**Background**
We are a start-up making a lower limb rehabilitation exoskeleton, used with its own pair of forearm crutches. It is for people with spinal cord injury who have good arms but cannot move their legs. Our first units go to partner clinics, where each one is shared by many wearers. A therapist must be able to refit it between sessions.

**Goals**
- Take a wearer of up to 100 kg from chair to standing, walking on level floors, and back. Rising with 30% of the weight on the crutches takes 60 N m at each knee.
- Hip from 15° back to 95° forward, knee from straight to 100° bent, both at 180°/s.
- No dragging toes in the swing, even with 5 N m of calf tone.
- Legs that move only while the wearer wants them to.
- After a stop or a power failure, the legs hold the wearer up, even without the crutches. A helper can then lower him to a chair with the main battery dead.
- Four hours on a charge at an average of 70 W.

**Constraints**
- Fits thighs of 390 to 470 mm and shanks of 410 to 470 mm between joints, pelvises 260 to 330 mm wide, and thighs 500 to 600 mm round. Crutch grips 760 to 1,000 mm high. All set with hand tools.
- The limbs push on their supports with up to 270 N at the thigh and 200 N at the shin.
- At most 28 kg with crutches, and at most 100 mm across beside each hip and knee, so that the wearer fits in an armchair.
- 48 V nominal, never above 60 V DC.
- Dry, indoor use.
- 50 units a year, from a small precision machine shop. There is no budget for moulds or dies, and assembly is by hand.

---

**What the legs have to do**

Rising from the chair sets the torque: 60 N m at each knee. If the wearer lets go of the crutches, that becomes 60 / 0.7 = 86 N m, and the legs must hold it without power. The swing sets the speed, 180°/s. The armchair sets the shape, since everything beside a joint has to fit in 100 mm.

I look first at a screw actuator along each limb. Pinned 50 mm from the knee, its lever falls to 50 x cos 50° = 32 mm at the ends of a 100° range. It then needs 1.9 kN for 60 N m, and it wants room behind the thigh, where the seat is. A rotary drive on the joint's own axis gives the same torque at every angle, so I take that. Hip and knee are close enough in demand to share one drive, four to a unit and 200 a year.

**A drive that is flat enough**

The motor is a frameless 70 x 10, giving 0.75 N m at 3,500 rpm. The ratio nearly chooses itself, taking 70% efficiency:

- At 50 to 1, rising needs 60 / (50 x 0.7) = 1.7 N m, more than twice the motor's rating.
- At 160 to 1 the joint turns at only 131°/s.
- At 100 to 1 it gives 52 N m continuously at 210°/s. Rising asks 0.86 N m of the motor, 15% over its rating for a second or two. At 15 A the motor reaches the gear's peak of 110 N m.

A short-cup strain wave set of size 25 gives that ratio in one flat stage. A crossed roller bearing, 50 x 80 x 13, carries the limb in a single row. From the link's inner face to the cap, the stack measures 14 + 71 = 85 mm.

A worm gear would hold without power, but then no helper could lower the wearer. I put a spring-applied brake of 1.1 N m inside each rotor instead. Through the gear that is 110 N m at the joint, 1.8 times the rising load and 1.28 times the load without crutches, before counting gear friction. A separate 15 V primary battery lifts all four brakes while a helper holds a guarded button. The drivers short the motors meanwhile, so the joints sink slowly.

**Fitting many wearers with one frame**

Separate frame sizes would suit each wearer better, but a clinic would have to buy and store them. I use clamped slides. The thigh link and shank strut run in a 42 mm groove in the leg body, under two M8 screws, and the slot ends are the limits. The link is 7075, 10 mm thick. At its slot the section modulus is about 2,800 mm³, so 110 N m gives 39 MPa.

Each side of the pelvis is one bent 12 mm plate, clamped to a slotted bar on the back plate and wound in or out by an M6 spindle. A fork above each hip lets the leg lean from 4° inward to 3° outward. The foot plate rolls by the same 7°, so the sole stays flat.

The thigh cuff sits on a bracket that slides 28 mm inward for larger legs. There, 270 N at 126 mm makes 34 N m, or 110 MPa across the bar's screw holes. The shin's 200 N at 86 mm makes 85 MPa. Both bars are 8 mm 6061-T6, which yields near 275.

**Toes that stay up**

A driven ankle puts another motor at the end of the swinging leg. A rigid one clears the floor but makes every heel strike tip the whole leg. I choose a sprung ankle: a T on the strut rocks on two preloaded plungers. The heel spring, squeezed 5.2 mm at 112 N/mm on a 16 mm lever, resists toe drop with 9.3 N m. Calf tone and the foot's weight need about 6.4.

Stop screws can lock the ankle for a beginner, and that is its worst load. With 70% of wearer and machine on the ball of one foot, 869 N x 0.135 m = 117 N m, or 7.3 kN at the plunger. The wall under the pin is 4 mm in an 8 mm strut, so it carries about 7,300 / 64 = 114 MPa in shear. If the wearer lets go of the crutches, that becomes 114 / 0.7 = 163 MPa, where 7075-T6 shears near 330. Lobes, plungers and pin are hardened stainless 420.

**Making fifty a year without moulds**

- Leg bodies, links, hip blocks and ankle blocks are milled, so pockets get cutter radii. One leg body serves all four places. The hip plates and thigh links are handed, because their stop slots are blind toward the wearer.
- The drive's housings and hubs are turned. One bore in the gear housing centres the gear, bearing plate and motor housing.
- Pelvic arms and foot plates are cut and bent from 5052, which takes the bend.
- Covers, back case and crutch handles are sintered PA12, with 0.5 mm of play at their fits.
- Cuffs and belts are cut and sewn.

Motors, gears, brakes, bearings, joint encoders, springs, batteries and buckles are bought.

**Power and cables**

Thirteen cells in series reach 54.6 V when full; fifteen would reach 63. The pack has three strings of them and holds 46.8 V x 9 Ah = 421 Wh. It lies on ribs in the back case, clear of the screws under it. Each leg has its own relay and 15 A fuse. The stop button drops the relays with one contact and the drivers' enable line with the other. A thumb button on each crutch reports by radio, and the legs move only while it is held.

On each side one braided trunk runs from the back to the thigh, and another on to the shank. The slack that knee bend and length setting need is wound on a drum in the housing's tail, out of the way of hands and chairs.

**Order of assembly and service**

Each drive is built on its leg body: bearing and hub, gear, then a rotor assembled aside so that no press force passes through its balls, then stator, brake and boards. The ankles are built as units. Back, arms and hip blocks come next, then thighs, shanks and feet. Trunks are laid in split clamps before the covers close. Then come the cuffs, the back's lid and pad, and the belt. With the cuff off, six screws free a cover and expose its driver board.

**Check against the brief**

- Rising, 60 N m: within the 110 N m peak, but above the 52 N m continuous rating. Repeated rises need a heat test, and walking has to be tested with wearers.
- Range: met, hip 21° back to 108° forward, knee 2° past straight to 112°. Speed: met at 48 V, 210°/s. It falls with the pack's voltage and in plain proportion passes 180°/s at about 41 V, so a nearly flat pack would miss it. The controller must therefore be programmed to end the walk at about 42 V, or 184°/s. That leaves out the drop in the windings under load, so the exact limit has to be worked out from the motor's curves. After that it may allow only slow steps to a chair, and sitting down.
- Toe drop: the springs hold the foot level, 9.3 N m against 6.4; clearance in the swing is to be tested.
- Moving only at the wearer's wish: met by the thumb buttons; loss of radio is to be tested.
- Holding without power: the joints hold on paper, 110 N m against 86, but nothing balances a wearer who has lost his crutches; a helper must, and an overhead safety harness must back him up. Its fit under the belt has to be worked out. Hot and worn brakes are to be tested, and so is the lowering speed.
- Four hours: met on paper. Two strings of cells would give 281 / 70 = 4.0 h from a new pack run flat, and an aged pack would miss it. Three give 421 x 0.8 / 70 = 4.8 h at 80% of capacity. That leaves 57 Wh beyond the four hours for sitting down; what this takes, and how much of the charge lies below 42 V, are to be measured. The third string costs about 0.7 kg and 32 mm of height in the back case.
- Thigh 370 to 490 mm and shank 400 to 480 mm: met. Pelvis: met, 228 to 368 mm between pads. Grips: met, 721 to 1,046 mm.
- Thigh girth: the cuff closes to 445 mm and should let out to about 680; to be tried on wearers.
- Limb loads: met in the brackets for a single push, at 110 and 85 MPa against 275. Fatigue at the screw holes isn't shown. It has to be worked out for a push at every step, and the bars made wider if they fall short.
- Mass: estimated at 26.5 kg with crutches, to be weighed.
- Width beside the joints: met by the drives, 85 mm, or at most 93 with the leg's 4° lean. From the pelvic pad out to the hip's cap it is 126 to 136 mm, so the hips miss the target and the fit in an armchair is to be tried. The widest wearer needs up to 330 + 2 x 136 = 602 mm between its arms; can the clinics provide that? Voltage: 54.6 V from a full pack; the surge when a leg brakes is to be tested, and the drivers need a clamp if it can pass 60 V.
- Hand tools: met; the ankle plugs need a pin spanner. A full refit means easing some 40 screws, so whether a therapist manages it between sessions has to be timed, and screws replaced by levers if not.
- Fifty a year without moulds or dies: met. Dry indoor use: met.

The weakest spot is the trunk cable. At its worst setting I estimate a bend of 12 mm radius where I would like 18, and flexing on 17 where I would like 26. This keeps the slack inside the covers, but a core that breaks in mid-step locks the knee, and the wearer may fall. The bends must be widened to 18 and 26 mm, perhaps in a wider tail, since a longer one would crowd the cable against the knee on short thighs, and the cable needs a life test. The locked ankle's 4 mm wall and the bent corners of the foot plate come next on the test list.

The model that follows has neither the wider bends nor the harness yet. Both must be worked out before a unit goes to a clinic, and the harness before anyone stands up in a prototype.

design.py (build123d, millimetres) builds the pieces and their assembly, and ends with product, the parts list, where each made piece names the folder of its shop programs. Part 1 of 4:

FILE: design.py
"""Lower limb rehabilitation exoskeleton, seated, with its two forearm crutches."""

import functools
import math

from build123d import *


# Skeleton. The wearer faces -y; the left leg is at +x.
HIP_HEIGHT = 815
HIP_X = 202  # from the middle to the thigh body's inner face
SIDE_TILT, TILT_TRAVEL = 4, 7  # the legs lean inward, and are set further out for narrow hips
THIGH, THIGH_RANGE = 420, (370, 490)
SHANK, SHANK_RANGE = 420, (400, 480)
WIDTH_TRAVEL = 35  # each hip, each way
HIP_POSE, HIP_RANGE = 90, (-21, 108)  # flexion
KNEE_POSE, KNEE_RANGE = 84, (-2, 112)  # flexion
ANKLE_RANGE = (-15, 25)  # toes up, toes down

# Screws are of class 10.9, and 12.9 in the reducer. In metal they go in with medium threadlocker;
# those that set width, tilt, lengths, girth and the ankles have a nylon patch instead
# ISO metric coarse threads and ISO 273 medium clearance holes
PITCH = {2: 0.4, 2.5: 0.45, 3: 0.5, 4: 0.7, 5: 0.8, 6: 1, 8: 1.25}
TAP_DRILL = {2: 1.6, 2.5: 2.05, 3: 2.5, 4: 3.3, 5: 4.2, 6: 5, 8: 6.8}
CLEAR = {2.5: 2.9, 3: 3.4, 4: 4.5, 5: 5.5, 6: 6.6, 8: 9}
SINK = 2.24  # ISO 10642 head, in thread diameters
RIVET_HOLE, RIVET_SINK = 4.2, 7.5  # rivets in the cuffs are countersunk toward the wearer
LEAD_IN = 0.4
TIGHT, SHAFT_TIGHT, PIN_TIGHT = 0.015, 0.006, 0.03  # interference of bearing seats (N7, k5) and of pins in aluminium
PRINT_PLAY = 0.5  # twice the scatter of sintered nylon
DOWEL_D, DOWEL_L, DOWEL_DEPTH = 5, 12, 6
DOWEL_SLOT, DOWEL_SLOT_DEPTH = (6, 5.04), 7  # where a pilot or another dowel locates the piece, the dowel only clocks it, in a slot that points there
INSERT_HOLE, INSERT_DEPTH = 4, 9  # M3 heat-set insert
PILOT = {2.2: 1.7, 2.9: 2.3}  # thread-forming screws in nylon

# Leg housing: z along the joint's axis, outward; x down the limb
HEAD_R, TAIL_R, TAIL_X = 56, 42, 252
BODY_T, SEAM_Z, COVER_TOP = 13, 11, 62
COVER_WALL, COVER_EDGE = 2.5, 18
CAP_D, CAP_T = 62, 1
CROWN_D, CROWN_TOP, CROWN_EDGE = (75, 67), 71, 2.5  # the cap stands on a low crown, over the brake and the encoder
VENT_D, VENT_Z, VENT_X = 6, 23, (62, 80)
RIM_W, FLOOR_Z, POCKET_X, POCKET_R = 15, 4.5, (64, 204), 7
GUIDE_W, GUIDE_DEPTH, GUIDE_X, GUIDE_PLAY = 42, 2, 72, 0.1  # groove for the sliding link
CLAMP_X, CLAMP_BOSS_D, CLAMP_BOSS_Z = (232, 278), 16, 18  # M8 screws that set the limb's length, both below the cuff
COVER_SCREW_X, COVER_SCREW_IN = (50, 157, 272), 7.5
SHIN_X, THIGH_CUFF_X = 114, 185  # cuff brackets
BRACKET_Y, BRACKET_PITCH = {SHIN_X: 39, THIGH_CUFF_X: 36}, 13  # their screws
INLET_X = 86  # a trunk comes in on the thigh's front edge, away from the seat, and on the shank's rear edge
CLAMP_SCREW, CLAMP_H, CLAMP_NOSE, NOTCH_PLAY = (10, -10), 18, (1, 22), 1
CLAMP_SLANT, CLAMP_MOUTH_R = 50, 26  # it points toward the joint that it has crossed, through a trumpet that limits the bend
# The cable that goes on down the leg is tied to a drum in the tail, wound loosely round it, and leaves by a window at the tail's tip.
DRUM_X, DRUM_D, DRUM_TOP, DRUM_WALL, DRUM_SCREW = 244, 40, 58.5, 2, (6, 10)  # the coil opens and closes with the slack
DECK_X, DECK_Z, FENCE_Z, FENCE_T = 197.5, 20.5, 48, 2.5  # it lies on a deck, fenced off from the board
TIER, TIERS, SHELF_T, SHELF_X = 10, 3, 1.6, 208  # shelves keep its turns from crossing; it is wound on through the gap behind them
TIER_Z = [DECK_Z + (TIER - SHELF_T) / 2 + k * TIER for k in range(TIERS + 1)]
TIE_SLOT, TIE_BRIDGE = (4.5, 2), 4
OUTLET_Y, OUTLET_H, JAMB_D = (-27, 20), 18, 5  # round jambs guide it
TRUNK_D, BUS_D, SOLE_CABLE_D, CLAMP_BORES = 7.2, 3.5, 3.6, (6.6, 3.3)
DRIVER_X, DRIVER_Z, DRIVER_SIZE, DRIVER_HOLES = 140, 16, (112, 56), (104, 38)
BOSS_D, BOARD_T, SMALL_THREAD = 8, 1.6, 8
HEAT_X, HEAT_SIZE, HEAT_PAD_T, HEAT_Z = 115, (20, 38), 1, DRIVER_Z - 0.8  # island under the transistors

# Drive, from the wearer outward
OUTPUT_Z = -4  # face that the link is bolted to
ROLLER_BORE, ROLLER_OD, ROLLER_W, ROLLER_Z, LIP_BORE = 50, 80, 13, 2, 74  # crossed roller bearing 5013 UU
ROLLER_SEAL, ROLLER_SEAL_T, ROLLER_SEAL_SUNK, ROLLER_LIP_PRESS = (69, 61), 1, 0.2, 0.5  # its two lip seals shut the grease room at the output
RELIEF_D, RELIEF = 72, 0.8  # the gear housing bears on the outer ring only, clear of the seal
ROLLER_TOP = ROLLER_Z + ROLLER_W
LIP_Z, LIP_D, READER_NOTCH = -3, 106, 30  # a boss backs the lip that the outer ring is clamped on
NIP = 0.3  # both seats are short by more than the rings' widths vary, so that the screws always clamp them
CASE_Z, HUB_Z = BODY_T + NIP, OUTPUT_Z + NIP
HUB_TOP, HUB_PILOT, HUB_SHOULDER, SHOULDER_TOP = 16.5, 20, 57, 18
LINK_PCD, CUP_PCD, HUB_HOLES = 39, 30, 9
LINK_THREAD, CUP_THREAD = 11.5, 8.5
SPLINE_OD, SPLINE_PCD, SPLINE_SCREWS, SPLINE_Z, SPLINE_TOP = 85, 75, 12, 26.5, 33.5  # size 25 short cup
CUP_OD, CUP_BOSS_D, CUP_BOSS_T, WAVE_BORE, WAVE_Z, WAVE_TOP = 63.5, 40, 3, 10, 25.5, 32.5
CASE_OD, CASE_BORE, CASE_PCD, CASE_SPLIT = 102, 65, 94, 38  # gear and motor housings
PILOT_OD, SPIGOT_OD = SPLINE_OD - 0.04, SPLINE_OD - 0.1  # one H7 bore of the gear housing centres spline, plate (g6) and motor housing (e7)
PLATE_TOP, PLATE_BOSS_TOP = 35.5, 42
STATOR_OD, STATOR_BORE, STATOR_Z, STACK, END_TURNS, ROTOR_BORE = 70, 51, 41.5, 10, 5, 40  # frameless motor 70 x 10
SLOTS, POLES, AIR_GAP = 18, 20, 0.6
MOTOR_OD, MOTOR_TOP = 76, 53
ROTOR_Z = STATOR_Z - 2
CARRIER_BORE, CARRIER_Z, WEB_TOP, CARRIER_TOP = 10, 42.5, 44.5, 51.5  # the seat is knurled, to hold when hot
SHAFT_TOP, MAGNET_SUNK = 59.4, 1.5  # the shaft is not magnetic, and its magnet lies 1.5 under the encoder's chip
BRAKE_OD, BRAKE_Z, BRAKE_TOP, BRAKE_PCD, BRAKE_THREAD = 38, 45, 61, 32, 5  # spring-applied twin-disc brake, inside the rotor
DISC_OD, DISC_Z, DISC_T, SQUARE, SQUARE_D = 31, (46.6, 49.4), 1.6, 14, 18  # its discs float on the carrier's square
FLANGE_TOP, SKIRT_OD, ROOF_Z, ROOF_TOP, CAP_TOP = 44, 80, 57.3, 63, 64.3  # motor cap
WINDOW_X, WINDOW_Y, WINDOW_Z = (16, 46), (-23, 12), 54  # the leads' way out of it
KEY_W, KEY_L, KEY_DEPTH, KEY_Z = 3, 6, 1.8, 29  # DIN 6885
CIRCLIP_GROOVE, CIRCLIP_W = 9.6, 1.1  # DIN 471 for a 10 shaft
LOWER_BEARING, UPPER_BEARING = (8, 16, 5), (12, 21, 5)  # 688 and 6801
LOWER_Z = HUB_TOP + CUP_BOSS_T - LOWER_BEARING[2]
# The rotor is located both ways: outward by the 6801 on the plate's shoulder, and toward the flexspline, which pulls with up to 88 N,
# by the 688 on the hub's shoulder.
SHIM, END_PLAY = (15.8, 13, 0.5), 0.05  # under the 688, picked at assembly
SHIM_Z = LOWER_Z - END_PLAY - SHIM[2]
SEAL_OD, SEAL_W = 18, 3
CORD, GROOVE_W, GROOVE_DEPTH = 1, 1.5, 0.75  # O-rings inside every ring of screws keep the grease in
FACE_RING, BEARING_RING, HUB_RING, HUB_RING_Z = 67, 75, 48, 12  # their bores
ENCODER_Z, ENCODER_D, ENCODER_W, ENCODER_PCD, THIN_BOARD = 63.5, 50, 20, 44, 1
READER_X, READER_SCREW, READER_T, READER_SLOT = 55, (60, 10), 3.4, (6, 5.5)  # the slot passes its plug
STOP_R, STOP_ANGLE, STOP_D, STOP_L, STOP_SLOT, STOP_DEPTH = 47, 30, 8, 24, 8.6, 7.5

# Turned profiles: (diameter, z) and a chamfer where there is one
HUB = [(0, OUTPUT_Z - 4), (HUB_PILOT - 0.03, OUTPUT_Z - 4, 0.5), (HUB_PILOT - 0.03, HUB_Z), (ROLLER_BORE, HUB_Z, 0.5), (ROLLER_BORE, ROLLER_TOP),
       (HUB_SHOULDER, ROLLER_TOP), (HUB_SHOULDER, SHOULDER_TOP, 0.3), (HUB_PILOT - 0.02, SHOULDER_TOP), (HUB_PILOT - 0.02, HUB_TOP + CUP_BOSS_T, 0.4),
       (LOWER_BEARING[1] + 0.01, HUB_TOP + CUP_BOSS_T, 0.3), (LOWER_BEARING[1] + 0.01, SHIM_Z), (12, SHIM_Z), (12, LOWER_Z - 3), (0, LOWER_Z - 3)]
GEAR_HOUSING = [(ROLLER_OD, CASE_Z, 0.3), (CASE_OD, CASE_Z, 0.5), (CASE_OD, CASE_SPLIT, 0.5), (SPLINE_OD, CASE_SPLIT, 0.3), (SPLINE_OD, SPLINE_Z),
                (CASE_BORE, SPLINE_Z), (CASE_BORE, ROLLER_TOP + RELIEF), (RELIEF_D, ROLLER_TOP + RELIEF), (RELIEF_D, ROLLER_TOP), (ROLLER_OD, ROLLER_TOP)]
BEARING_PLATE = [(UPPER_BEARING[1] - TIGHT, SPLINE_TOP, 0.3), (PILOT_OD, SPLINE_TOP, 0.3), (PILOT_OD, PLATE_TOP), (50, PLATE_TOP), (50, PLATE_TOP + 1.5, 0.5),
                 (30, PLATE_TOP + 1.5), (30, PLATE_BOSS_TOP, 0.5), (SEAL_OD, PLATE_BOSS_TOP, 0.4), (SEAL_OD, SPLINE_TOP + UPPER_BEARING[2]), (UPPER_BEARING[1] - TIGHT, SPLINE_TOP + UPPER_BEARING[2])]
MOTOR_HOUSING = [(81.5, PLATE_TOP + 0.5), (SPIGOT_OD, PLATE_TOP + 0.5, 0.3), (SPIGOT_OD, CASE_SPLIT), (CASE_OD, CASE_SPLIT, 0.5), (CASE_OD, STATOR_Z, 0.3), (MOTOR_OD, STATOR_Z),
                 (MOTOR_OD, MOTOR_TOP, 0.5), (STATOR_OD + 0.05, MOTOR_TOP, 0.5), (STATOR_OD + 0.05, STATOR_Z), (STATOR_OD - 2, STATOR_Z), (STATOR_OD - 2, PLATE_TOP + 3.5), (81.5, PLATE_TOP + 3.5)]
MOTOR_CAP = [(MOTOR_OD + 0.05, STATOR_Z, 0.5), (CASE_OD, STATOR_Z, 0.3), (CASE_OD, FLANGE_TOP, 0.3), (SKIRT_OD, FLANGE_TOP), (SKIRT_OD, ROOF_Z + 1.5, 1), (ENCODER_D + 3, ROOF_Z + 1.5),
             (ENCODER_D + 3, CAP_TOP, 0.3), (ENCODER_D + 0.2, CAP_TOP, 0.3), (ENCODER_D + 0.2, ENCODER_Z), (39, ENCODER_Z), (39, ROOF_TOP), (20, ROOF_TOP), (20, BRAKE_TOP),
             (BRAKE_OD + 0.05, BRAKE_TOP), (BRAKE_OD + 0.05, ROOF_Z, 0.3), (MOTOR_OD + 0.05, ROOF_Z)]
ROTOR_SHAFT = [(0, LOWER_Z), (LOWER_BEARING[0] + SHAFT_TIGHT, LOWER_Z, 0.4), (LOWER_BEARING[0] + SHAFT_TIGHT, LOWER_Z + LOWER_BEARING[2]),
               (WAVE_BORE - 0.01, LOWER_Z + LOWER_BEARING[2], 0.3), (WAVE_BORE - 0.01, WAVE_TOP), (14, WAVE_TOP), (14, SPLINE_TOP),
               (UPPER_BEARING[0] + SHAFT_TIGHT, SPLINE_TOP), (UPPER_BEARING[0] + SHAFT_TIGHT, CARRIER_Z, 0.3), (CARRIER_BORE + PIN_TIGHT, CARRIER_Z),
               (CARRIER_BORE + PIN_TIGHT, CARRIER_TOP), (9, CARRIER_TOP + 1.5), (9, SHAFT_TOP, 0.3), (6.1, SHAFT_TOP), (6.1, SHAFT_TOP - MAGNET_SUNK), (0, SHAFT_TOP - MAGNET_SUNK)]
ROTOR_CARRIER = [(35, ROTOR_Z - 1, 0.3), (44, ROTOR_Z - 1), (44, ROTOR_Z), (ROTOR_BORE - 0.04, ROTOR_Z), (ROTOR_BORE - 0.04, WEB_TOP, 0.5), (SQUARE_D, WEB_TOP),
                 (SQUARE_D, CARRIER_TOP, 0.5), (CARRIER_BORE, CARRIER_TOP, 0.3), (CARRIER_BORE, CARRIER_Z, 0.4), (35, CARRIER_Z)]

# Links
LINK_T, STRUT_T = 10, 8
LINK_W = GUIDE_W - GUIDE_PLAY
LINK_FILLET, SLOT_W, SLOT_END = 12, 8.4, 36
HEAD_SEAT, CLAMP_RECESS = (10, 4), (17, 6)  # width and depth: hub screws and the thigh's length screws lie below the face toward the wearer
BLOCK_H, BLOCK_X = (78, 142), 209  # hip block, above the hip's axis and out from the middle
BLOCK_W, BLOCK_BASE, HIP_PLATE_W, FORK_PLAY = 62, 15, 50, 0.1
TILT_SCREWS, TILT_THREAD, TILT_PIVOT, TILT_SLOT = (86, 121, 134), 11, 5.1, 5.4  # the lowest is the pivot
ARM_SCREW_H, ARM_SCREW_Y = (87, 133), 17  # countersunk under the pad; a dowel stands between each pair

# Pelvis: heights from the hip's axis
ARM_X, ARM_T, ARM_BEND = 155, 12, 24
ARM_Y, ARM_BAND = 148, (42, 107)
UPRIGHT_W, UPRIGHT_TOP = 28, 250
ARM_CLIP, ARM_CLIP_DIP = (112, 68), 35  # the hip trunk's P-clip points down, so that the slack gathers behind the hip
SLIDE_X, SLIDE_H, SLIDE_EDGE, SLIDE_SLOT = (47, 83), (-62, -36), 14, 6.4  # screws of the width slide, in steel thread inserts
NUT_BAR, NUT_L, NUT_THREAD = (40, 15), 50, 15  # with those screws eased, an M6 spindle winds each hip in and out
LUG_X, LUG_L, LUG_BORE, LUG_PLAY = 133, 12, 6.1, 0.1  # the spindle's bearing
ARM_PAD_T, ARM_PAD_TOP = 6, 185  # the pad covers the whole arm to above the iliac crest
BACK_T, BACK_BOARD_T, STANDOFF_L = 9, 3, 20
WING_T = 18  # the bar along the back plate's foot, which the opposed hip torques twist at every step
STANDOFFS = [(-25, 82), (25, 82), (-50, 152), (50, 152)]
PAD_R, PAD_CENTRE, PAD_TOP, EAR_TOP, EAR_X = 110, 100, 200, 237, (32, 96)
PAD_T, PAD_EDGE, CLOTH_T = 20, 10, 1
BELT_H, BELT_W, BELT_T = 189, 38, 2
BELT_FRONT, BELT_END, BELT_LAP, TONGUE_LAP, BELT_R = 118, 25, 44, 150, 70
CAM_BUCKLE_SIZE, BUCKLE_BAR, BUCKLE_BAR_X = (30, 46, 15), (8, 4), 8  # bar
HEM_L, HEM_R, HEM_TURN = 35, 8, 41  # the belt is sewn back on itself round the bar
TONGUE_Z = BUCKLE_BAR[1] + BELT_T
TONGUE_FRONT = BELT_FRONT + BELT_T + TONGUE_Z + 0.2
KEEPER_SIZE, KEEPER_T, KEEPER_HOLES = (24, 38), 3, [(0, -9), (0, 9)]  # clamps the webbing to the upright
BELT_SPACER = (8, 5.3, 1.5)  # limits the squeeze
BELLY_SIZE, BELLY_T = (160, 80), 5

# Back case: x across, y up, z rearward
BOX_SIZE, BOX_Y, BOX_DEPTH, BOX_WALL, BOX_R, LID_H = (200, 226), 72, 74, 3, 28, 12
BOX_RISE = 32  # of its origin above the hip's axis
BOX_SCREWS = [(x, y - BOX_RISE) for x, y in STANDOFFS]
LID_SCREWS = [(x, y) for x in (-93, 93) for y in (-8, 152)]
LID_HOLE = 3.8  # for M3, with room for the scatter of two sintered pieces over the lid's diagonal
BATTERY_SIZE, BATTERY_SOCKET = (140, 102, 70), 53  # 13S3P of 18650 cells
BATTERY_AT, BATTERY_RIBS = (0, -32, BOX_WALL + 5), (-62, -40, 0, 40, 62)  # ribs lift it over the heads of the case's screws
BATTERY_PAD_T = 1.5 * (BOX_DEPTH + LID_H - BOX_WALL - BATTERY_AT[2] - BATTERY_SIZE[2])  # squeezed by a third
RESERVE_SIZE, RESERVE_AT, RESERVE_LEAD = (18, 87, 36), (-82.5, 96), (28, 32)  # five CR123A cells for the brakes' release
RELEASE_Y, RELEASE_GUARD = 118, (26, 20, 6)  # its button lies in a collar, on the helper's side
BOX_BOARD_Z = 11
POWER_Y, POWER_SIZE, POWER_HOLES = 110, (140, 62), (132, 54)
MAIN_Y, MAIN_SIZE, MAIN_HOLES = 162, (84, 32), (76, 24)
SWITCH_Z, SWITCH_X, STOP_TABS = 54, 48, (8.8, 13.3)
GLAND_Y, GLAND_Z = 80, 50  # M16, so that the plugs pass its hole and nut
AERIAL_SIZE, AERIAL_T, AERIAL_Y, AERIAL_Z, AERIAL_SOCKET = (15, 40), 0.6, 124, 50, (27.6, -6, 2.1)  # on the case's side wall, clear of metal

# Cuffs: radii, and how far their axes lie in from the leg body
SHIN_BAR_W, THIGH_BAR_W, BRACKET_T, BRACKET_BEND = 30, 40, 8, 14
CALF_IN, CALF_R, CALF_T, CALF_X = 86, 68, 5, (138, 218)
KNEE_STRAP_T, KNEE_STRAP_X = 3, (72, 97)
CUFF_PLATE_T, SHIN_PLATE_X, SHIN_PLATE_ARC, SHIN_PAD_T = 3, (72, 200), 84, 6
SHIN_WRAP, THIGH_WRAP, CUFF_RIVETS = 30, 35, (10, 22)
# The thigh's shell has the radius of a 550 girth. Empty and closed tight, the cuff sags to an oval of 445; its tab lets it out to 680.
THIGH_IN, THIGH_REACH, THIGH_R, THIGH_SIDE_R, THIGH_T, THIGH_CUFF_W = 98, 74, 88, 60, 5, 70
THIGH_PAD_T = 6  # on a plate inside the cuff, which takes the rivets
# Its bracket slides inward on a foot, 1.5 mm for each 10 of girth over 500, so that the round cuff stays clear of the link.
GIRTH_TRAVEL, GIRTH_SCREWS, GIRTH_SLOT, GIRTH_EDGE = 28, (30, 48), 5.4, 8
CUFF_GAP, TAB_START, TAB_ARC, TAB_T = 8, 120, 200, 2  # hook-and-loop closure, kept from between the calves
THIGH_GAP_AT, THIGH_TAB_START = 75, 38
STAY_W, STAY_START = 25, 65

# Ankle, a double-action orthotic joint: x down the shank from the pivot, y rearward, z outward
ANKLE_SIZE, ANKLE_X, ANKLE_SLOT = (80, 26), (-12, 71), 8.4
ANKLE_PIN_D, BUSH_BORE, BUSH_OD, BUSH_L, BUSH_FLANGE = 9.98, 10.02, 12, 9, 18  # ISO 3547 bushes close to 9.99 to 10.06, on a pin of 10 f7
CAM_H, CAM_W, CAM_BACK = 9, 72, (-6, -28)  # T at the strut's end; its bevels land flat on the slot's floor at both ends of the range
LOBE_X, LOBE_D, LOBE_PLAY = 4, 14, 0.04  # two hardened discs, bonded into the T, work the plungers
SLOT_FLOOR, LOBE_FLOOR, LOBE_ROOM = 14, 18, 39  # the slot is deeper where they swing
# Both plungers rest on shoulders when the foot is level. Die springs of 112 N/mm hold it there with 9.3 N m against toes down (1.4 of
# weight and 5 of calf tone) and 13.8 N m against toes up; a turn of a plug is 1.8 N m. A stop screw in each plug limits its plunger,
# down to a locked ankle for a wearer who can't yet balance. As drawn, the stop screws leave the whole range.
SPRING_Y, SPRING_BORE, SPRING_SIZE, SPRING_FREE = 16, 21, (19.8, 10.2), 44  # ISO 10243
SPRING_SET = {"heel": 5.2, "toe": 7.7}
PLUNGER_D, PLUNGER_L, NOSE_D, NOSE_L, NOSE_BORE, ROD_D, ROD_L = 20.8, 4, 10, 10, 10.2, 9.5, 20
SHOULDER_X = LOBE_X + LOBE_D / 2 + NOSE_L
PLUNGER = [(0, -PLUNGER_L - ROD_L), (ROD_D, -PLUNGER_L - ROD_L, 0.8), (ROD_D, -PLUNGER_L), (PLUNGER_D, -PLUNGER_L, 0.3), (PLUNGER_D, 0, 0.3), (NOSE_D, 0), (NOSE_D, NOSE_L, 0.3), (0, NOSE_L)]
PLUG_D, PLUG_PITCH, PLUG_L, PLUG_SPIGOT, PLUG_THREAD, PLUG_TURNS, STOP_SCREW_L = 22, 1, 6, 10, 14, 1, 16
PLUG = [(0, -PLUG_L), (PLUG_D, -PLUG_L), (PLUG_D, 0, 0.6), (ROD_D, 0), (ROD_D, PLUG_SPIGOT, 0.8), (0, PLUG_SPIGOT)]
SPANNER_PCD, SPANNER_HOLE = 14, (3, 4)  # for a pin spanner
# Two cheeks on the foot plate are clamped on the block's ends. The sole is rolled as far as the leg is tilted out, and so stays flat.
ROLL_SCREWS, ROLL_PIVOT, ROLL_SLOT = (25, 55), 6.1, 6.4  # the upper is the pivot
CHEEK_X, CHEEK_Z, CHEEK_T, CHEEK_SCREWS, CHEEK_THREAD = (17, 63), (-14, 11), 12, (34, 46), 11.5
CHEEK_Y = (ANKLE_SIZE[0] + CHEEK_T) / 2
CHEEK_NUT = (24, 12, 10)  # the rear cheek is screwed from outside, into a bar beside the heel cup
AMPLIFIER_X, AMPLIFIER_Y, AMPLIFIER_T, TAIL_Y = (27, 65), (-59, -41), 10, (-56, -44)  # the sole sensor's, on the front cheek
CLIP_REACH, CLIP_T, CLIP_W, CLIP_THREAD = 11, 1.2, 10, 7  # P-clips
BLOCK_CLIP_X, STRUT_CLIP_X = 43, -55
PIN_HALF, PIN_GROOVE, PIN_GROOVE_W, E_CLIP = ANKLE_SIZE[1] / 2 + 1.1, 8, 1.05, (16, 1)  # DIN 6799 size 8
ANKLE_PIN = [(0, -PIN_HALF - 3), (ANKLE_PIN_D, -PIN_HALF - 3, 0.5), (ANKLE_PIN_D, PIN_HALF), (BUSH_FLANGE, PIN_HALF), (BUSH_FLANGE, PIN_HALF + 2, 0.8), (0, PIN_HALF + 2)]

# Foot: x outward, y rearward, z up, from the ankle's pivot
SOLE_Z, SOLE_T, SOLE_BEND, FILM_T, TREAD_T = -64, 6, 9, 1, 7
SOLE_INNER, FOREFOOT_X = -121, (-129, -23)
FLANGE_TOP_X, FLANGE_END, FLANGE_NOSE = 20, -115, 8  # the ankle flange tapers forward, as a rib toward the ball
SOLE_RELIEF, FLANGE_RELIEF, RELIEF_RUN = 6, 3, 25  # round reliefs at both ends of its bend
HEEL_Y, BALL_Y, TOE_L, TOE_SPRING, TOE_BEND = 20, -135, 62, 14, 50
STRAP_Y, EAR_W, EAR_RIVET_Z, LADDER_RIVET_X = -64, 28, -36, 32
HEEL_CUP_R, HEEL_CUP_T, HEEL_CUP_SIZE = 41, 3, (35, 68)
INSTEP_W, INSTEP_T, INSTEP_RISE, INSTEP_R, INSTEP_ARC, INSTEP_END = 25, 2, 60, 64, 80, 34
INSTEP_PAD_W, INSTEP_PAD_T = 52, 5

# Crutch: z up the tube from the middle of the ferrule's ball; the grip points to -x
CRUTCH_TIPS = {1: (394, -505), -1: (-356, -588)}
CRUTCH_LEAN = {1: (13.5, 8.6), -1: (19, 5.3)}  # backward, inward
CRUTCH_ASIDE = 200
FERRULE_R, FERRULE_H = 21, 52
OUTER_TUBE, INNER_TUBE = (22, 1.3), (19, 1.5)  # diameter, wall
LOWER_TUBE_Z, UPPER_TUBE_Z = (5, 625), (375, 945)
SNAP_Z, SNAP_PITCH, SNAP_STEPS, SNAP_HOLES = 550, 25, range(-5, 9), (6.3, 6.5)  # the grip is set 721 to 1046 high
FOREARM_ANGLE, FOREARM_BEND, FOREARM_L = 8, 100, 120
STEM_Z, STEM_SNAP, STEM_PITCH, STEM_STEPS, CUFF_Z, CUFF_RIVET_Z = (-115, 56), -90, 20, range(4), 16, 20  # from the upper tube's end
HANDLE_Z, HANDLE_X, HANDLE_W, HANDLE_R, HANDLE_LID = (838, 942), (-14, 15), 38, 8, 13
HANDLE_SCREWS, HANDLE_LID_SCREWS = (856, 930), (845, 935)
GRIP_Z, GRIP_CORE, GRIP_D, GRIP_X = 900, 30, 35, (-138, -28)
BUTTON_BORE, BUTTON_DEPTH, WIRE_BORE = 12.5, 40, 7
HANDLE_SUNK, BUTTON_WALL, BUTTON_NUT = 3, 3, (14, 3)
REMOTE_Z, REMOTE_X, REMOTE_SIZE, REMOTE_HOLES = 890, 19, (28, 78), 70

UP = (Align.CENTER, Align.CENTER, Align.MIN)
DOWN = (Align.CENTER, Align.CENTER, Align.MAX)
FLIP = Rot(180, 0, 0)


# ---------------------------------------------------------------- features and outlines

def polar(radius, degrees):
    return Vector(radius * math.cos(math.radians(degrees)), radius * math.sin(math.radians(degrees)))


def bolt_circle(pcd, count, start=0):
    return [tuple(polar(pcd / 2, start + k * 360 / count))[:2] for k in range(count)]


def four(size, x=0, y=0):
    return [(x + i * size[0] / 2, y + j * size[1] / 2) for i in (-1, 1) for j in (-1, 1)]


def above(points, z):
    return [Pos(x, y, z) for x, y in points]


def below(points, z):
    return [Pos(x, y, z) * FLIP for x, y in points]


def facing(point, way):
    return Plane(point, z_dir=way).location


def drill(spots, d, depth):
    with Locations(spots):
        Cylinder(d / 2, depth, align=DOWN, mode=Mode.SUBTRACT)


def tap(spots, size, depth):
    """A thread, and its core hole three pitches deeper."""
    drill(spots, size, depth)
    drill(spots, TAP_DRILL[size], depth + 3 * PITCH[size])


def dowel_seats(spots, tight):
    """Reamed blind holes: a dowel is pressed to the floor of the tight one, and slips into the other."""
    d, depth = (DOWEL_D - PIN_TIGHT, DOWEL_DEPTH) if tight else (DOWEL_D, DOWEL_L - DOWEL_DEPTH + 0.5)
    drill(spots, d, depth)
    drill(spots, DOWEL_D - 0.2, depth + 0.6)


def dowel_slot(place):
    with BuildSketch(place) as slot:
        SlotOverall(*DOWEL_SLOT)
    return slot.sketch


def countersink(spots, size, depth):
    drill(spots, CLEAR[size], depth)
    with Locations(spots):
        Cone(size / 2, SINK * size / 2, (SINK - 1) * size / 2, align=DOWN, mode=Mode.SUBTRACT)


def ring(outer, inner, z0, z1):
    with Locations((0, 0, z0)):
        add(Solid.make_cylinder(outer / 2, z1 - z0) - Solid.make_cylinder(inner / 2, z1 - z0))


def chamfered(profile):
    """The (radius, z) corners of a turned profile, chamfers worked in."""
    corners, out = [Vector(p[0] / 2, p[1]) for p in profile], []
    for k, (corner, given) in enumerate(zip(corners, profile)):
        near = (corners[k - 1], corners[(k + 1) % len(corners)])
        out += [corner + (n - corner).normalized() * given[2] for n in near] if len(given) > 2 else [corner]
    return [(p.X, p.Y) for p in out]


def turned(profile):
    with BuildSketch(Plane.XZ) as section:
        Polygon(*chamfered(profile), align=None)
    return section.sketch


def rounded(*corners):
    """A polygon through (x, y), or (x, y, radius) where the corner is rounded."""
    with BuildSketch() as outline:
        Polygon(*[c[:2] for c in corners], align=None)
        for x, y, radius in (c for c in corners if len(c) > 2):
            fillet(outline.vertices().sort_by_distance((x, y, 0))[0], radius)
    return outline.sketch


def strip(start, heading, moves, thick):
    """The edge view of a bent strip. A move is a length or (radius, degrees to the left); the thickness lies to the left."""
    at, sides = Vector(start), ([], [])
    for move in moves:
        if isinstance(move, tuple):
            radius = math.copysign(*move)
            centre = at + polar(radius, heading + 90)
            for side, inset in zip(sides, (0, thick)):
                side.append(Edge.make_three_point_arc(*[centre + polar(radius - inset, heading - 90 + move[1] * f) for f in (0, 0.5, 1)]))
            heading += move[1]
        else:
            for side, inset in zip(sides, (0, thick)):
                side.append(Edge.make_line(at + polar(inset, heading + 90), at + polar(inset, heading + 90) + polar(move, heading)))
        at = sides[0][-1] @ 1
    ends = [Edge.make_line(sides[0][k] @ f, sides[1][k] @ f) for k, f in ((0, 0), (-1, 1))]
    face = Face(Wire([*sides[0], ends[1], *sides[1][::-1], ends[0]]))
    return face if face.normal_at().Z > 0 else -face


def curved(radius, thick, start, arc):
    """The edge view of a strip rolled about the origin; radius is its inside."""
    return strip(polar(radius + thick, start), start + 90, [(radius + thick, arc)], thick)


def band(section, width):
    with BuildPart() as piece:
        extrude(section, width / 2, both=True)
    return piece.part


def sleeve(outer, inner, length):
    with BuildPart() as piece:
        ring(outer, inner, 0, length)
    return piece.part


def slab(size, thick, corner, holes=(), hole_d=3.2):
    with BuildPart() as piece:
        with BuildSketch():
            RectangleRounded(*size, corner)
        extrude(amount=thick)
        if holes:
            drill(above(holes, thick), hole_d, thick)
    return piece.part


def other_hand(piece, plane=Plane.YZ):
    with BuildPart() as mirrored:
        mirror(piece, about=plane)
    return mirrored.part


# ---------------------------------------------------------------- leg housing

TAPER = math.asin((HEAD_R - TAIL_R) / TAIL_X)


def half_width(x, inset=0):
    """Of the housing's outline, at x."""
    if x > TAIL_X + TAIL_R * math.sin(TAPER):
        return math.sqrt((TAIL_R - inset) ** 2 - (x - TAIL_X) ** 2)
    return (HEAD_R - inset - x * math.sin(TAPER)) / math.cos(TAPER)


COVER_SCREWS = [(x, k * round(half_width(x, COVER_SCREW_IN), 1)) for x in COVER_SCREW_X for k in (-1, 1)]
BRACKET_SCREWS = [(x + i * BRACKET_PITCH / 2, k * y) for x, y in BRACKET_Y.items() for i in (-1, 1) for k in (-1, 1)]
INLET_Y = round(half_width(INLET_X), 1)
CLAMP_HOLES = [(k * CLAMP_SCREW[0], CLAMP_SCREW[1]) for k in (-1, 1)]
DRUM_SCREWS = [(DRUM_X + DRUM_SCREW[0], k * DRUM_SCREW[1]) for k in (-1, 1)]
JAMBS = [(TAIL_X + math.sqrt((TAIL_R - JAMB_D / 2 - 0.2) ** 2 - y ** 2), y) for y in OUTLET_Y]
CABLE_SCREWS = [(INLET_X + u, k * (INLET_Y + v)) for k in (-1, 1) for u, v in CLAMP_HOLES] + DRUM_SCREWS
DRIVER_SCREWS = four(DRIVER_HOLES, DRIVER_X)
CASE_SCREWS = bolt_circle(CASE_PCD, 8)
CASE_DOWEL = bolt_circle(CASE_PCD - 3, 1, 157.5)
BRAKE_SCREWS = bolt_circle(BRAKE_PCD, 3, 60)
ENCODER_SCREWS = bolt_circle(ENCODER_PCD, 2, 90)
SPLINE_HOLES = bolt_circle(SPLINE_PCD, SPLINE_SCREWS)
LINK_SCREWS = bolt_circle(LINK_PCD, HUB_HOLES)[1:]
CUP_SCREWS = bolt_circle(CUP_PCD, HUB_HOLES, 180)
DOWEL = bolt_circle(LINK_PCD, 1)
STOP_PINS = [tuple(polar(STOP_R, k * STOP_ANGLE))[:2] for k in (-1, 1)]
READER_SCREWS = [(READER_SCREW[0], k * READER_SCREW[1]) for k in (-1, 1)]
LENGTH_SCREWS = [(x, 0) for x in CLAMP_X]


def housing_outline(inset=0):
    head, tail = (polar(r - inset, 90 - math.degrees(TAPER)) for r in (HEAD_R, TAIL_R))
    with BuildSketch() as outline:
        with BuildLine():
            ThreePointArc((head.X, head.Y), (inset - HEAD_R, 0), (head.X, -head.Y))
            Line((head.X, -head.Y), (TAIL_X + tail.X, -tail.Y))
            ThreePointArc((TAIL_X + tail.X, -tail.Y), (TAIL_X + TAIL_R - inset, 0), (TAIL_X + tail.X, tail.Y))
            Line((TAIL_X + tail.X, tail.Y), (head.X, head.Y))
        make_face()
    return outline.sketch


def discs(points, d):
    with BuildSketch() as bosses:
        with Locations(points):
            Circle(d / 2)
    return bosses.sketch


def heat_island():
    with BuildSketch() as island:
        with Locations((HEAT_X, 0)):
            RectangleRounded(*HEAT_SIZE, 4)
    return island.sketch


def body_pocket():
    with BuildSketch() as pocket:
        add(housing_outline(RIM_W))
        split(bisect_by=Plane.YZ.offset(POCKET_X[0]))
        split(bisect_by=Plane.YZ.offset(POCKET_X[1]), keep=Keep.BOTTOM)
        fillet(pocket.vertices(), POCKET_R)
        add([discs(DRIVER_SCREWS, BOSS_D), heat_island()], mode=Mode.SUBTRACT)
    return pocket.sketch


def body_guide():
    end = TAIL_X + TAIL_R + 20
    return rounded((GUIDE_X, -GUIDE_W / 2, POCKET_R), (end, -GUIDE_W / 2, POCKET_R), (end, GUIDE_W / 2, POCKET_R), (GUIDE_X, GUIDE_W / 2, POCKET_R))


def lip_boss():
    with BuildSketch() as boss:
        Circle(LIP_D / 2)
        Circle(LIP_BORE / 2, mode=Mode.SUBTRACT)
        with Locations((LIP_D / 2, 0)):
            Rectangle(LIP_D, READER_NOTCH, mode=Mode.SUBTRACT)
    return boss.sketch


def make_leg_body():
    """One body serves thigh and shank, left and right."""
    with BuildPart() as body:
        extrude(housing_outline(), SEAM_Z)
        extrude(housing_outline(COVER_WALL + PRINT_PLAY), BODY_T)  # spigot for the cover
        extrude(Pos(0, 0, FLOOR_Z) * body_pocket(), BODY_T, mode=Mode.SUBTRACT)
        extrude(discs(DRIVER_SCREWS, BOSS_D), DRIVER_Z)
        extrude(discs(LENGTH_SCREWS, CLAMP_BOSS_D), CLAMP_BOSS_Z)
        extrude(heat_island(), HEAT_Z)
        extrude(lip_boss(), LIP_Z)
        extrude(body_guide(), GUIDE_DEPTH, mode=Mode.SUBTRACT)
        drill(Pos(0, 0, BODY_T), ROLLER_OD, BODY_T - ROLLER_Z)
        chamfer(body.edges(Select.LAST).filter_by(GeomType.CIRCLE).sort_by(Axis.Z)[-1], LEAD_IN)
        drill(Pos(0, 0, BODY_T), LIP_BORE, BODY_T)
        drill(above(STOP_PINS, BODY_T), STOP_D - PIN_TIGHT, BODY_T - LIP_Z)
        dowel_seats(above(CASE_DOWEL, BODY_T), tight=True)
        with BuildSketch():
            with Locations((READER_X, 0)):
                SlotCenterToCenter(*READER_SLOT, rotation=90)
        extrude(amount=BODY_T, mode=Mode.SUBTRACT)
        tap(above(CASE_SCREWS, BODY_T), 4, BODY_T - LIP_Z)
        tap(above(LENGTH_SCREWS, CLAMP_BOSS_Z), 8, CLAMP_BOSS_Z)
        tap(above(BRACKET_SCREWS, BODY_T), 5, BODY_T)
        tap(above(CABLE_SCREWS, BODY_T) + above(DRIVER_SCREWS, DRIVER_Z) + below(READER_SCREWS, 0), 3, SMALL_THREAD)
        countersink(below(COVER_SCREWS, 0), 3, BODY_T)
    return body.part


def cover_form(inset):
    with BuildPart() as form:
        extrude(Pos(0, 0, SEAM_Z) * housing_outline(inset), COVER_TOP - inset - SEAM_Z)
        fillet(form.edges().group_by(Axis.Z)[-1], COVER_EDGE - inset)
        with Locations((0, 0, COVER_TOP - inset)):
            Cone(CROWN_D[0] / 2 - inset, CROWN_D[1] / 2 - inset, CROWN_TOP - COVER_TOP, align=UP)
        if not inset:
            fillet(form.edges().sort_by(Axis.Z)[-1], CROWN_EDGE)
    return form.part


def cover_bosses(play=0):
    """Webbed to the wall."""
    with BuildSketch() as bosses:
        with Locations([(x, y + math.copysign(5, y)) for x, y in COVER_SCREWS]):
            SlotCenterToCenter(10, BOSS_D + 1 + 2 * play, rotation=90)
    return bosses.sketch


@functools.cache
def make_left_cover():
    with BuildPart() as room:
        add(cover_form(COVER_WALL))
        extrude(Pos(0, 0, BODY_T) * cover_bosses(), COVER_TOP, mode=Mode.SUBTRACT)
    with BuildPart() as cover:
        add(cover_form(0))
        add(room.part, mode=Mode.SUBTRACT)
        drill(below(COVER_SCREWS, BODY_T), INSERT_HOLE, INSERT_DEPTH)
        drill(Pos(0, 0, CROWN_TOP), CAP_D + PRINT_PLAY, CAP_T)
        drill([facing((x, -HEAD_R, VENT_Z), (0, -1, 0)) for x in VENT_X], VENT_D, 10)
        with BuildSketch(Plane.XZ):  # notch for the trunk's clamp
            with Locations((INLET_X - sum(CLAMP_NOSE) / 2, BODY_T)):
                RectangleRounded(CLAMP_NOSE[1] - CLAMP_NOSE[0] + 2 * NOTCH_PLAY, 2 * (CLAMP_H + NOTCH_PLAY), 1.5)
        extrude(amount=-HEAD_R, mode=Mode.SUBTRACT)
        with BuildSketch(Plane.YZ.offset(COVER_SCREW_X[-1] + 6)):  # window for the cable from the drum
            with Locations((sum(OUTLET_Y) / 2, BODY_T)):
                RectangleRounded(OUTLET_Y[1] - OUTLET_Y[0], 2 * OUTLET_H, 1.5)
        extrude(amount=HEAD_R, mode=Mode.SUBTRACT)
        extrude(Pos(0, 0, BODY_T + PRINT_PLAY) * discs(JAMBS, JAMB_D), OUTLET_H + JAMB_D)
    return cover.part


def make_right_cover():
    return other_hand(make_left_cover(), Plane.XZ)


def make_joint_cap():
    with BuildPart() as cap:
        Cylinder(CAP_D / 2, CAP_T, align=UP)
    return cap.part


def make_trunk_clamp():
    """A half and its mirrored mate are screwed solid round the cable; their noses close the cover's notch."""
    left, (nose, right), way = -CLAMP_SCREW[0] - 4.5, CLAMP_NOSE, facing((0, CLAMP_SCREW[1], 0), polar(1, 90 - CLAMP_SLANT))
    with BuildPart() as trumpet:
        with BuildSketch(Plane.XZ):
            with BuildLine():
                mouth = JernArc((CLAMP_BORES[0] / 2, 8), (0, 1), CLAMP_MOUTH_R, -42)
                Polyline(mouth @ 1, (0, (mouth @ 1).Y), (0, -25), (CLAMP_BORES[0] / 2, -25), mouth @ 0)
            make_face()
        revolve(axis=Axis.Z)
    with BuildPart() as clamp:
        extrude(rounded((left, -15, 3), (right, -15, 3), (right, 0, 1), (nose, 0, 1), (nose, -5), (left, -5, 3)), -CLAMP_H / 2)
        add(way * trumpet.part, mode=Mode.SUBTRACT)
        drill(above(CLAMP_HOLES, 0), CLEAR[3], CLAMP_H)
    return clamp.part


def make_trunk_clamp_mate():
    return other_hand(make_trunk_clamp())


def deck_outline(inset):
    with BuildSketch() as deck:
        add(housing_outline(COVER_WALL + NOTCH_PLAY + inset))
        split(bisect_by=Plane.YZ.offset(DECK_X + inset))
        add(cover_bosses(NOTCH_PLAY + inset), mode=Mode.SUBTRACT)
        with Locations([(COVER_SCREW_X[-1] + 3 - inset, k * (OUTLET_Y[1] + 10)) for k in (-1, 1)]):  # clear of either hand's jambs
            Rectangle(TAIL_R, 20 + JAMB_D + 2 * (NOTCH_PLAY + inset), align=(Align.MIN, Align.CENTER), mode=Mode.SUBTRACT)
    return deck.sketch


def make_cable_drum():
    wide = half_width(DRUM_X, COVER_WALL + 2.5)
    shelf = rounded((SHELF_X, -wide, 8), (DRUM_X, -wide, 4), (DRUM_X, wide, 4), (SHELF_X, wide, 8))
    with BuildPart() as drum:
        extrude(Pos(0, 0, BODY_T) * deck_outline(0), DECK_Z - BODY_T)
        fillet(drum.edges().group_by(Axis.Z)[-1].sort_by(Axis.X)[-1], 1.5)  # the sill of the window
        extrude(Pos(0, 0, BODY_T) * deck_outline(DRUM_WALL), DECK_Z - DRUM_WALL - BODY_T, mode=Mode.SUBTRACT)
        extrude(Pos(0, 0, BODY_T) * discs(DRUM_SCREWS, BOSS_D), DECK_Z - BODY_T)
        fence = rounded((DECK_X, DECK_Z), (DECK_X + FENCE_T, DECK_Z), (DECK_X + FENCE_T, FENCE_Z, 1), (DECK_X, FENCE_Z, 1))
        extrude(Plane.XZ * fence, half_width(DECK_X, COVER_WALL + 2), both=True)
        for k in range(TIERS):
            extrude(Pos(0, 0, DECK_Z + (k + 1) * TIER) * shelf, -SHELF_T)
        with Locations((DRUM_X, 0, DECK_Z)):
            Cylinder(DRUM_D / 2, DRUM_TOP - DECK_Z, align=UP)
        drill(Pos(DRUM_X, 0, DRUM_TOP), DRUM_D - 2 * DRUM_WALL, DRUM_TOP - DECK_Z - DRUM_WALL)
        with Locations([(DRUM_X, 0, TIER_Z[-1] + k * (TIE_BRIDGE + TIE_SLOT[1]) / 2) for k in (-1, 1)]):
            Box(TIE_SLOT[0], DRUM_D + 2, TIE_SLOT[1], mode=Mode.SUBTRACT)
        drill(above(DRUM_SCREWS, DECK_Z + DRUM_WALL), CLEAR[3], DECK_Z)
    return drum.part


# ---------------------------------------------------------------- drive

def cup_seat():
    with BuildSketch() as seat:
        Circle(CUP_BOSS_D / 2 + 0.5)
        Circle(HUB_PILOT / 2 - 0.01, mode=Mode.SUBTRACT)
    return seat.sketch


def groove(inner, outer, z0, z1):
    revolve(turned([(inner, z0), (outer, z0), (outer, z1), (inner, z1)]), Axis.Z, mode=Mode.SUBTRACT)


def face_groove(z, bore=FACE_RING):
    groove(bore + CORD - GROOVE_W, bore + CORD + GROOVE_W, z, z + GROOVE_DEPTH)


def make_output_hub():
    with BuildPart() as hub:
        revolve(turned(HUB), Axis.Z)
        extrude(Pos(0, 0, HUB_TOP) * cup_seat(), CUP_BOSS_T, mode=Mode.SUBTRACT)
        groove(ROLLER_BORE - 2 * GROOVE_DEPTH, HUB_SHOULDER, HUB_RING_Z - GROOVE_W / 2, HUB_RING_Z + GROOVE_W / 2)
        tap(below(LINK_SCREWS, OUTPUT_Z), 5, LINK_THREAD)
        tap(above(CUP_SCREWS, HUB_TOP), 5, CUP_THREAD)
        dowel_seats(below(DOWEL, OUTPUT_Z), tight=True)
    return hub.part


def make_gear_housing():
    with BuildPart() as housing:
        revolve(turned(GEAR_HOUSING), Axis.Z)
        drill(above(CASE_SCREWS, CASE_SPLIT), CLEAR[4], CASE_SPLIT)
        tap(above(SPLINE_HOLES, SPLINE_Z), 3, SMALL_THREAD)
        dowel_seats(below(CASE_DOWEL, CASE_Z), tight=False)
        face_groove(ROLLER_TOP, BEARING_RING)
        face_groove(SPLINE_Z - GROOVE_DEPTH)
    return housing.part


def make_bearing_plate():
    with BuildPart() as plate:
        revolve(turned(BEARING_PLATE), Axis.Z)
        drill(above(SPLINE_HOLES, PLATE_TOP), CLEAR[3], PLATE_TOP)
        face_groove(SPLINE_TOP)
    return plate.part


def make_motor_housing():
    with BuildPart() as housing:
        revolve(turned(MOTOR_HOUSING), Axis.Z)
        drill(above(CASE_SCREWS, STATOR_Z), CLEAR[4], STATOR_Z)
    return housing.part


def make_rotor_shaft():
    with BuildPart() as shaft:
        revolve(turned(ROTOR_SHAFT), Axis.Z)
        groove(CIRCLIP_GROOVE, 12, WAVE_Z - CIRCLIP_W, WAVE_Z)
        with BuildSketch(Plane.YZ.offset(WAVE_BORE / 2 - KEY_DEPTH)):
            with Locations((0, KEY_Z)):
                SlotOverall(KEY_L, KEY_W, rotation=90)
        extrude(amount=KEY_DEPTH, mode=Mode.SUBTRACT)
    return shaft.part


def square_flats():
    with BuildSketch() as flats:
        Circle(SQUARE_D)
        Rectangle(SQUARE, SQUARE, mode=Mode.SUBTRACT)
    return flats.sketch


def make_rotor_carrier():
    with BuildPart() as carrier:
        revolve(turned(ROTOR_CARRIER), Axis.Z)
        extrude(Pos(0, 0, BRAKE_Z) * square_flats(), CARRIER_TOP - BRAKE_Z, mode=Mode.SUBTRACT)
    return carrier.part


def lead_window():
    (x0, x1), (y0, y1) = WINDOW_X, WINDOW_Y
    return rounded((x0, y0, 4), (x1, y0, 4), (x1, y1, 4), (x0, y1, 4))


def make_motor_cap():
    """Takes the brake's torque and heat, and centres the encoder board over the shaft's magnet."""
    with BuildPart() as cap:
        revolve(turned(MOTOR_CAP), Axis.Z)
        extrude(Pos(0, 0, WINDOW_Z) * lead_window(), CAP_TOP - WINDOW_Z, mode=Mode.SUBTRACT)
        drill(above(CASE_SCREWS, FLANGE_TOP), CLEAR[4], FLANGE_TOP)
        countersink(above(BRAKE_SCREWS, ROOF_TOP), 2.5, ROOF_TOP - BRAKE_TOP)
        tap(above(ENCODER_SCREWS, ENCODER_Z), 2, ENCODER_Z - ROOF_Z)
    return cap.part


def make_brake_body():
    # coil, springs, armature, middle plate and counter plate are one shape
    bore, step = SQUARE_D + 2, CARRIER_TOP + 1.7
    with BuildPart() as brake:
        revolve(turned([(bore, BRAKE_Z), (BRAKE_OD, BRAKE_Z, 0.5), (BRAKE_OD, BRAKE_TOP, 0.4), (14, BRAKE_TOP), (14, step), (bore, step)]), Axis.Z)
        for z in DISC_Z:
            groove(SQUARE_D, DISC_OD + 1, z - 0.1, z + DISC_T + 0.1)
        tap(above(BRAKE_SCREWS, BRAKE_TOP), 2.5, BRAKE_THREAD)
    return brake.part

def make_brake_disc():
    with BuildPart() as disc:
        with BuildSketch(*[Plane.XY.offset(z) for z in DISC_Z]):
            Circle(DISC_OD / 2)
            Rectangle(SQUARE + 0.08, SQUARE + 0.08, mode=Mode.SUBTRACT)
        extrude(amount=DISC_T)
    return disc.part


def make_encoder_board():
    with BuildPart() as board:
        with BuildSketch():
            Circle(ENCODER_D / 2)
            Rectangle(ENCODER_W, 2 * ENCODER_D, mode=Mode.INTERSECT)
        extrude(amount=THIN_BOARD)
        drill(above(ENCODER_SCREWS, THIN_BOARD), 2.4, THIN_BOARD)
    return board.part


def make_driver_board():
    return slab(DRIVER_SIZE, BOARD_T, 3, four(DRIVER_HOLES))


def bearing_ring(size, between, gap, ridge, corner, outer):
    # the row of balls or rollers is one ridge on the inner ring
    bore, outside, width = size
    race, seat = (between + gap, outside) if outer else (between, bore)
    with BuildPart() as piece:
        revolve(turned([(seat, 0, corner), (race, 0), (race, width / 2 - ridge), (race + 2 * ridge, width / 2), (race, width / 2 + ridge), (race, width), (seat, width, corner)]), Axis.Z)
    return piece.part


def roller_ring(outer):
    depth = ROLLER_SEAL_SUNK + ROLLER_SEAL_T + (0 if outer else 0.3)
    with BuildPart() as piece:
        add(bearing_ring((ROLLER_BORE, ROLLER_OD, ROLLER_W), 64.3, 0.5, 3.5, 0.6, outer))
        for z in (0, ROLLER_W - depth):
            groove(*ROLLER_SEAL[::-1], z, z + depth)
    return piece.part


def make_roller_seals():
    """Held in the outer ring; their lips, drawn free, press on the inner ring."""
    (seat, land), face, back = ROLLER_SEAL, ROLLER_SEAL_SUNK, ROLLER_SEAL_SUNK + ROLLER_SEAL_T
    lip = land - 2 * ROLLER_LIP_PRESS
    with BuildPart() as seals:
        revolve(turned([(seat, face), (seat, back), (lip, back), (lip, back - 0.3), (land + 3, face)]), Axis.Z)
        mirror(about=Plane.XY.offset(ROLLER_W / 2))
    return seals.part


def ball_ring(size, outer):
    return bearing_ring(size, size[0] + 0.325 * (size[1] - size[0]), 0.1, 0.5, 0.3, outer)


def make_circular_spline():
    with BuildPart() as spline:
        revolve(turned([(CUP_OD + 0.2, SPLINE_Z), (SPLINE_OD - 0.02, SPLINE_Z, 0.4), (SPLINE_OD - 0.02, SPLINE_TOP, 0.4), (CUP_OD + 0.2, SPLINE_TOP)]), Axis.Z)
        drill(above(SPLINE_HOLES, SPLINE_TOP), CLEAR[3], SPLINE_TOP)
    return spline.part


def make_flexspline():
    boss = HUB_TOP + CUP_BOSS_T
    with BuildPart() as cup:
        revolve(turned([(HUB_PILOT, HUB_TOP, 0.5), (CUP_BOSS_D, HUB_TOP), (CUP_BOSS_D, boss - 0.6), (CUP_OD, boss - 0.6, 0.4), (CUP_OD, WAVE_TOP + 0.3), (CUP_OD - 1.2, WAVE_TOP + 0.3), (CUP_OD - 1.2, boss), (HUB_PILOT, boss)]), Axis.Z)
        drill(above(CUP_SCREWS, boss), CLEAR[5], CUP_BOSS_T)
    return cup.part


def make_wave_generator():
    with BuildPart() as wave:
        ring(CUP_OD - 1.3, WAVE_BORE, WAVE_Z, WAVE_TOP)
        revolve(turned([(48, WAVE_TOP - 1), (58, WAVE_TOP - 1), (58, WAVE_TOP), (48, WAVE_TOP)]), Axis.Z, mode=Mode.SUBTRACT)  # its ball race
        with Locations((WAVE_BORE / 2, 0, KEY_Z)):
            Box(2.8, KEY_W, 10, mode=Mode.SUBTRACT)
    return wave.part


def make_key():
    with BuildPart() as key:
        with BuildSketch():
            SlotOverall(KEY_L, KEY_W)
        extrude(amount=KEY_W)
    return key.part


def make_circlip():
    with BuildPart() as clip:
        with BuildSketch():
            with Locations((0.4, 0)):
                Circle(6.2)
            with Locations((-6.3, 2), (-6.3, -2)):
                Circle(1.7)
                Circle(0.75, mode=Mode.SUBTRACT)
            Circle(CIRCLIP_GROOVE / 2, mode=Mode.SUBTRACT)
            with Locations((-6, 0)):
                Rectangle(6, 1, mode=Mode.SUBTRACT)
        extrude(amount=1)
    return clip.part


def make_stator():
    with BuildPart() as stack:
        ring(STATOR_OD, STATOR_BORE, 0, STACK)
        with PolarLocations(STATOR_BORE / 2, SLOTS):
            Box(2.4, 1.2, STACK, align=UP, mode=Mode.SUBTRACT)  # slot mouths
    return stack.part


def make_motor_rotor():
    outer = STATOR_BORE - 2 * AIR_GAP
    with BuildPart() as rotor:
        ring(outer, ROTOR_BORE, 0, STACK + 4)
        with PolarLocations(outer / 2, POLES):
            Box(5.4, 0.5, STACK + 4, align=UP, mode=Mode.SUBTRACT)  # between the magnets
    return rotor.part


def make_windings():
    outer, inner = STATOR_OD - 4, STATOR_BORE + 2.6
    with BuildPart() as windings:
        revolve(turned([(inner, -END_TURNS, 1.5), (outer, -END_TURNS, 1.5), (outer, 0), (inner, 0)]), Axis.Z)
        with Locations((0, 0, -END_TURNS)), PolarLocations((outer + inner) / 4, SLOTS):
            Box(8, 1, 1.5 * END_TURNS, mode=Mode.SUBTRACT)  # between the coils
        mirror(about=Plane.XY.offset(STACK / 2))
    return windings.part


def make_encoder_ring():
    with BuildPart() as piece:
        revolve(turned([(ROLLER_BORE + 0.03, OUTPUT_Z), (64, OUTPUT_Z, 0.3), (64, 0.5), (HUB_SHOULDER, 0.5), (HUB_SHOULDER, ROLLER_Z), (ROLLER_BORE + 0.03, ROLLER_Z, 0.3)]), Axis.Z)
    return piece.part


def make_encoder_reader():
    with BuildPart() as reader:
        with BuildSketch():
            with Locations((READER_X - 9, 0)):
                RectangleRounded(36, 28, 3)
            Circle(32.5, mode=Mode.SUBTRACT)
        extrude(amount=-READER_T)
        drill(above(READER_SCREWS, 0), CLEAR[3], READER_T)
    return reader.part


def o_ring(bore):
    with BuildPart() as piece:
        Torus((bore + CORD) / 2, CORD / 2)
    return piece.part


# ---------------------------------------------------------------- links

HIP_TURNS = (-HIP_RANGE[1], -HIP_RANGE[0])
TILT_HOLES = [facing((-h, k * HIP_PLATE_W / 2, LINK_T / 2), (0, k, 0)) for k in (-1, 1) for h in TILT_SCREWS]
LINK_SLOT = Pos(*DOWEL[0])
LOBES = [(LOBE_X, k * SPRING_Y) for k in (-1, 1)]


def link_outline(width, length, corner):
    """A disc as large as the housing's head, with an arm along -x."""
    with BuildSketch() as outline:
        Circle(HEAD_R)
        add(rounded((-length, -width / 2, corner), (0, -width / 2), (0, width / 2), (-length, width / 2, corner)))
        fillet([v for v in outline.vertices() if -HEAD_R < v.X < 0], LINK_FILLET)
    return outline.sketch


def stop_track(turns):
    beyond = STOP_ANGLE - math.degrees((STOP_SLOT - STOP_D) / 2 / STOP_R)
    return Edge.make_three_point_arc(*[polar(STOP_R, a) for a in (turns[0] - beyond, sum(turns) / 2, turns[1] + beyond)])


def stop_slot(turns):
    """The stop pins meet its ends at both limits of the housing's turn. It is blind on the wearer's side, and the housing covers it."""
    with BuildSketch() as slot:
        SlotArc(stop_track(turns), STOP_SLOT)
    return slot.sketch


def length_slot(limits, width=SLOT_W):
    """From the link's far joint; the slot's ends meet the length screws at both limits."""
    play = (SLOT_W - 8) / 2
    x0, x1 = CLAMP_X[0] - limits[1] + play, CLAMP_X[1] - limits[0] - play
    with BuildSketch() as slot:
        with Locations(((x0 + x1) / 2, 0)):
            SlotCenterToCenter(x1 - x0, width)
    return slot.sketch


def output_holes(turns):
    extrude(Pos(0, 0, LINK_T) * stop_slot(turns), STOP_DEPTH, dir=(0, 0, -1), mode=Mode.SUBTRACT)
    drill(Pos(0, 0, LINK_T), HUB_PILOT, LINK_T)
    with Locations(Pos(0, 0, LINK_T), FLIP):
        Cone(HUB_PILOT / 2, HUB_PILOT / 2 + LEAD_IN, LEAD_IN, align=DOWN, mode=Mode.SUBTRACT)
    drill(above(LINK_SCREWS, LINK_T), CLEAR[5], LINK_T)
    drill(below(LINK_SCREWS, 0), *HEAD_SEAT)
    extrude(dowel_slot(LINK_SLOT), LINK_T, mode=Mode.SUBTRACT)


def hip_plate_outline():
    return link_outline(HIP_PLATE_W, BLOCK_H[1], 3)


def thigh_link_outline():
    return link_outline(LINK_W, THIGH_RANGE[1] - CLAMP_X[0] + SLOT_END, 10)


def strut_outline():
    top, wide = CLAMP_X[0] - SHANK_RANGE[1] - SLOT_END, LINK_W / 2
    sides = []
    for limit in ANKLE_RANGE:
        land = polar(1, abs(limit))
        half = [(top, wide, 10), (CAM_BACK[1], wide, 20), (CAM_BACK[0], CAM_W / 2, 3),
                ((SLOT_FLOOR - CAM_W / 2 * land.Y) / land.X, CAM_W / 2, 1), (CAM_H, (SLOT_FLOOR - CAM_H * land.X) / land.Y, 1)]
        sides.append([(x, math.copysign(y, limit), r) for x, y, r in half])
    return rounded(*sides[0], *sides[1][::-1])


def make_left_hip_plate():
    with BuildPart() as plate:
        extrude(hip_plate_outline(), LINK_T)
        output_holes(HIP_TURNS)
        tap(TILT_HOLES, 5, TILT_THREAD)
    return plate.part


def make_right_hip_plate():
    return other_hand(make_left_hip_plate(), Plane.XZ)


def make_left_thigh_link():
    with BuildPart() as link:
        extrude(thigh_link_outline(), LINK_T)
        extrude(length_slot(THIGH_RANGE), LINK_T, mode=Mode.SUBTRACT)
        extrude(length_slot(THIGH_RANGE, CLAMP_RECESS[0]), CLAMP_RECESS[1], mode=Mode.SUBTRACT)
        output_holes(KNEE_RANGE)
    return link.part


def make_right_thigh_link():
    return other_hand(make_left_thigh_link(), Plane.XZ)


def make_shank_strut():
    with BuildPart() as strut:
        extrude(strut_outline(), STRUT_T)
        extrude(length_slot(SHANK_RANGE), STRUT_T, mode=Mode.SUBTRACT)
        drill(Pos(0, 0, STRUT_T), ANKLE_PIN_D - PIN_TIGHT, STRUT_T)
        drill(above(LOBES, STRUT_T), LOBE_D, STRUT_T)
        tap(Pos(STRUT_CLIP_X, 0, STRUT_T), 4, STRUT_T)
    return strut.part
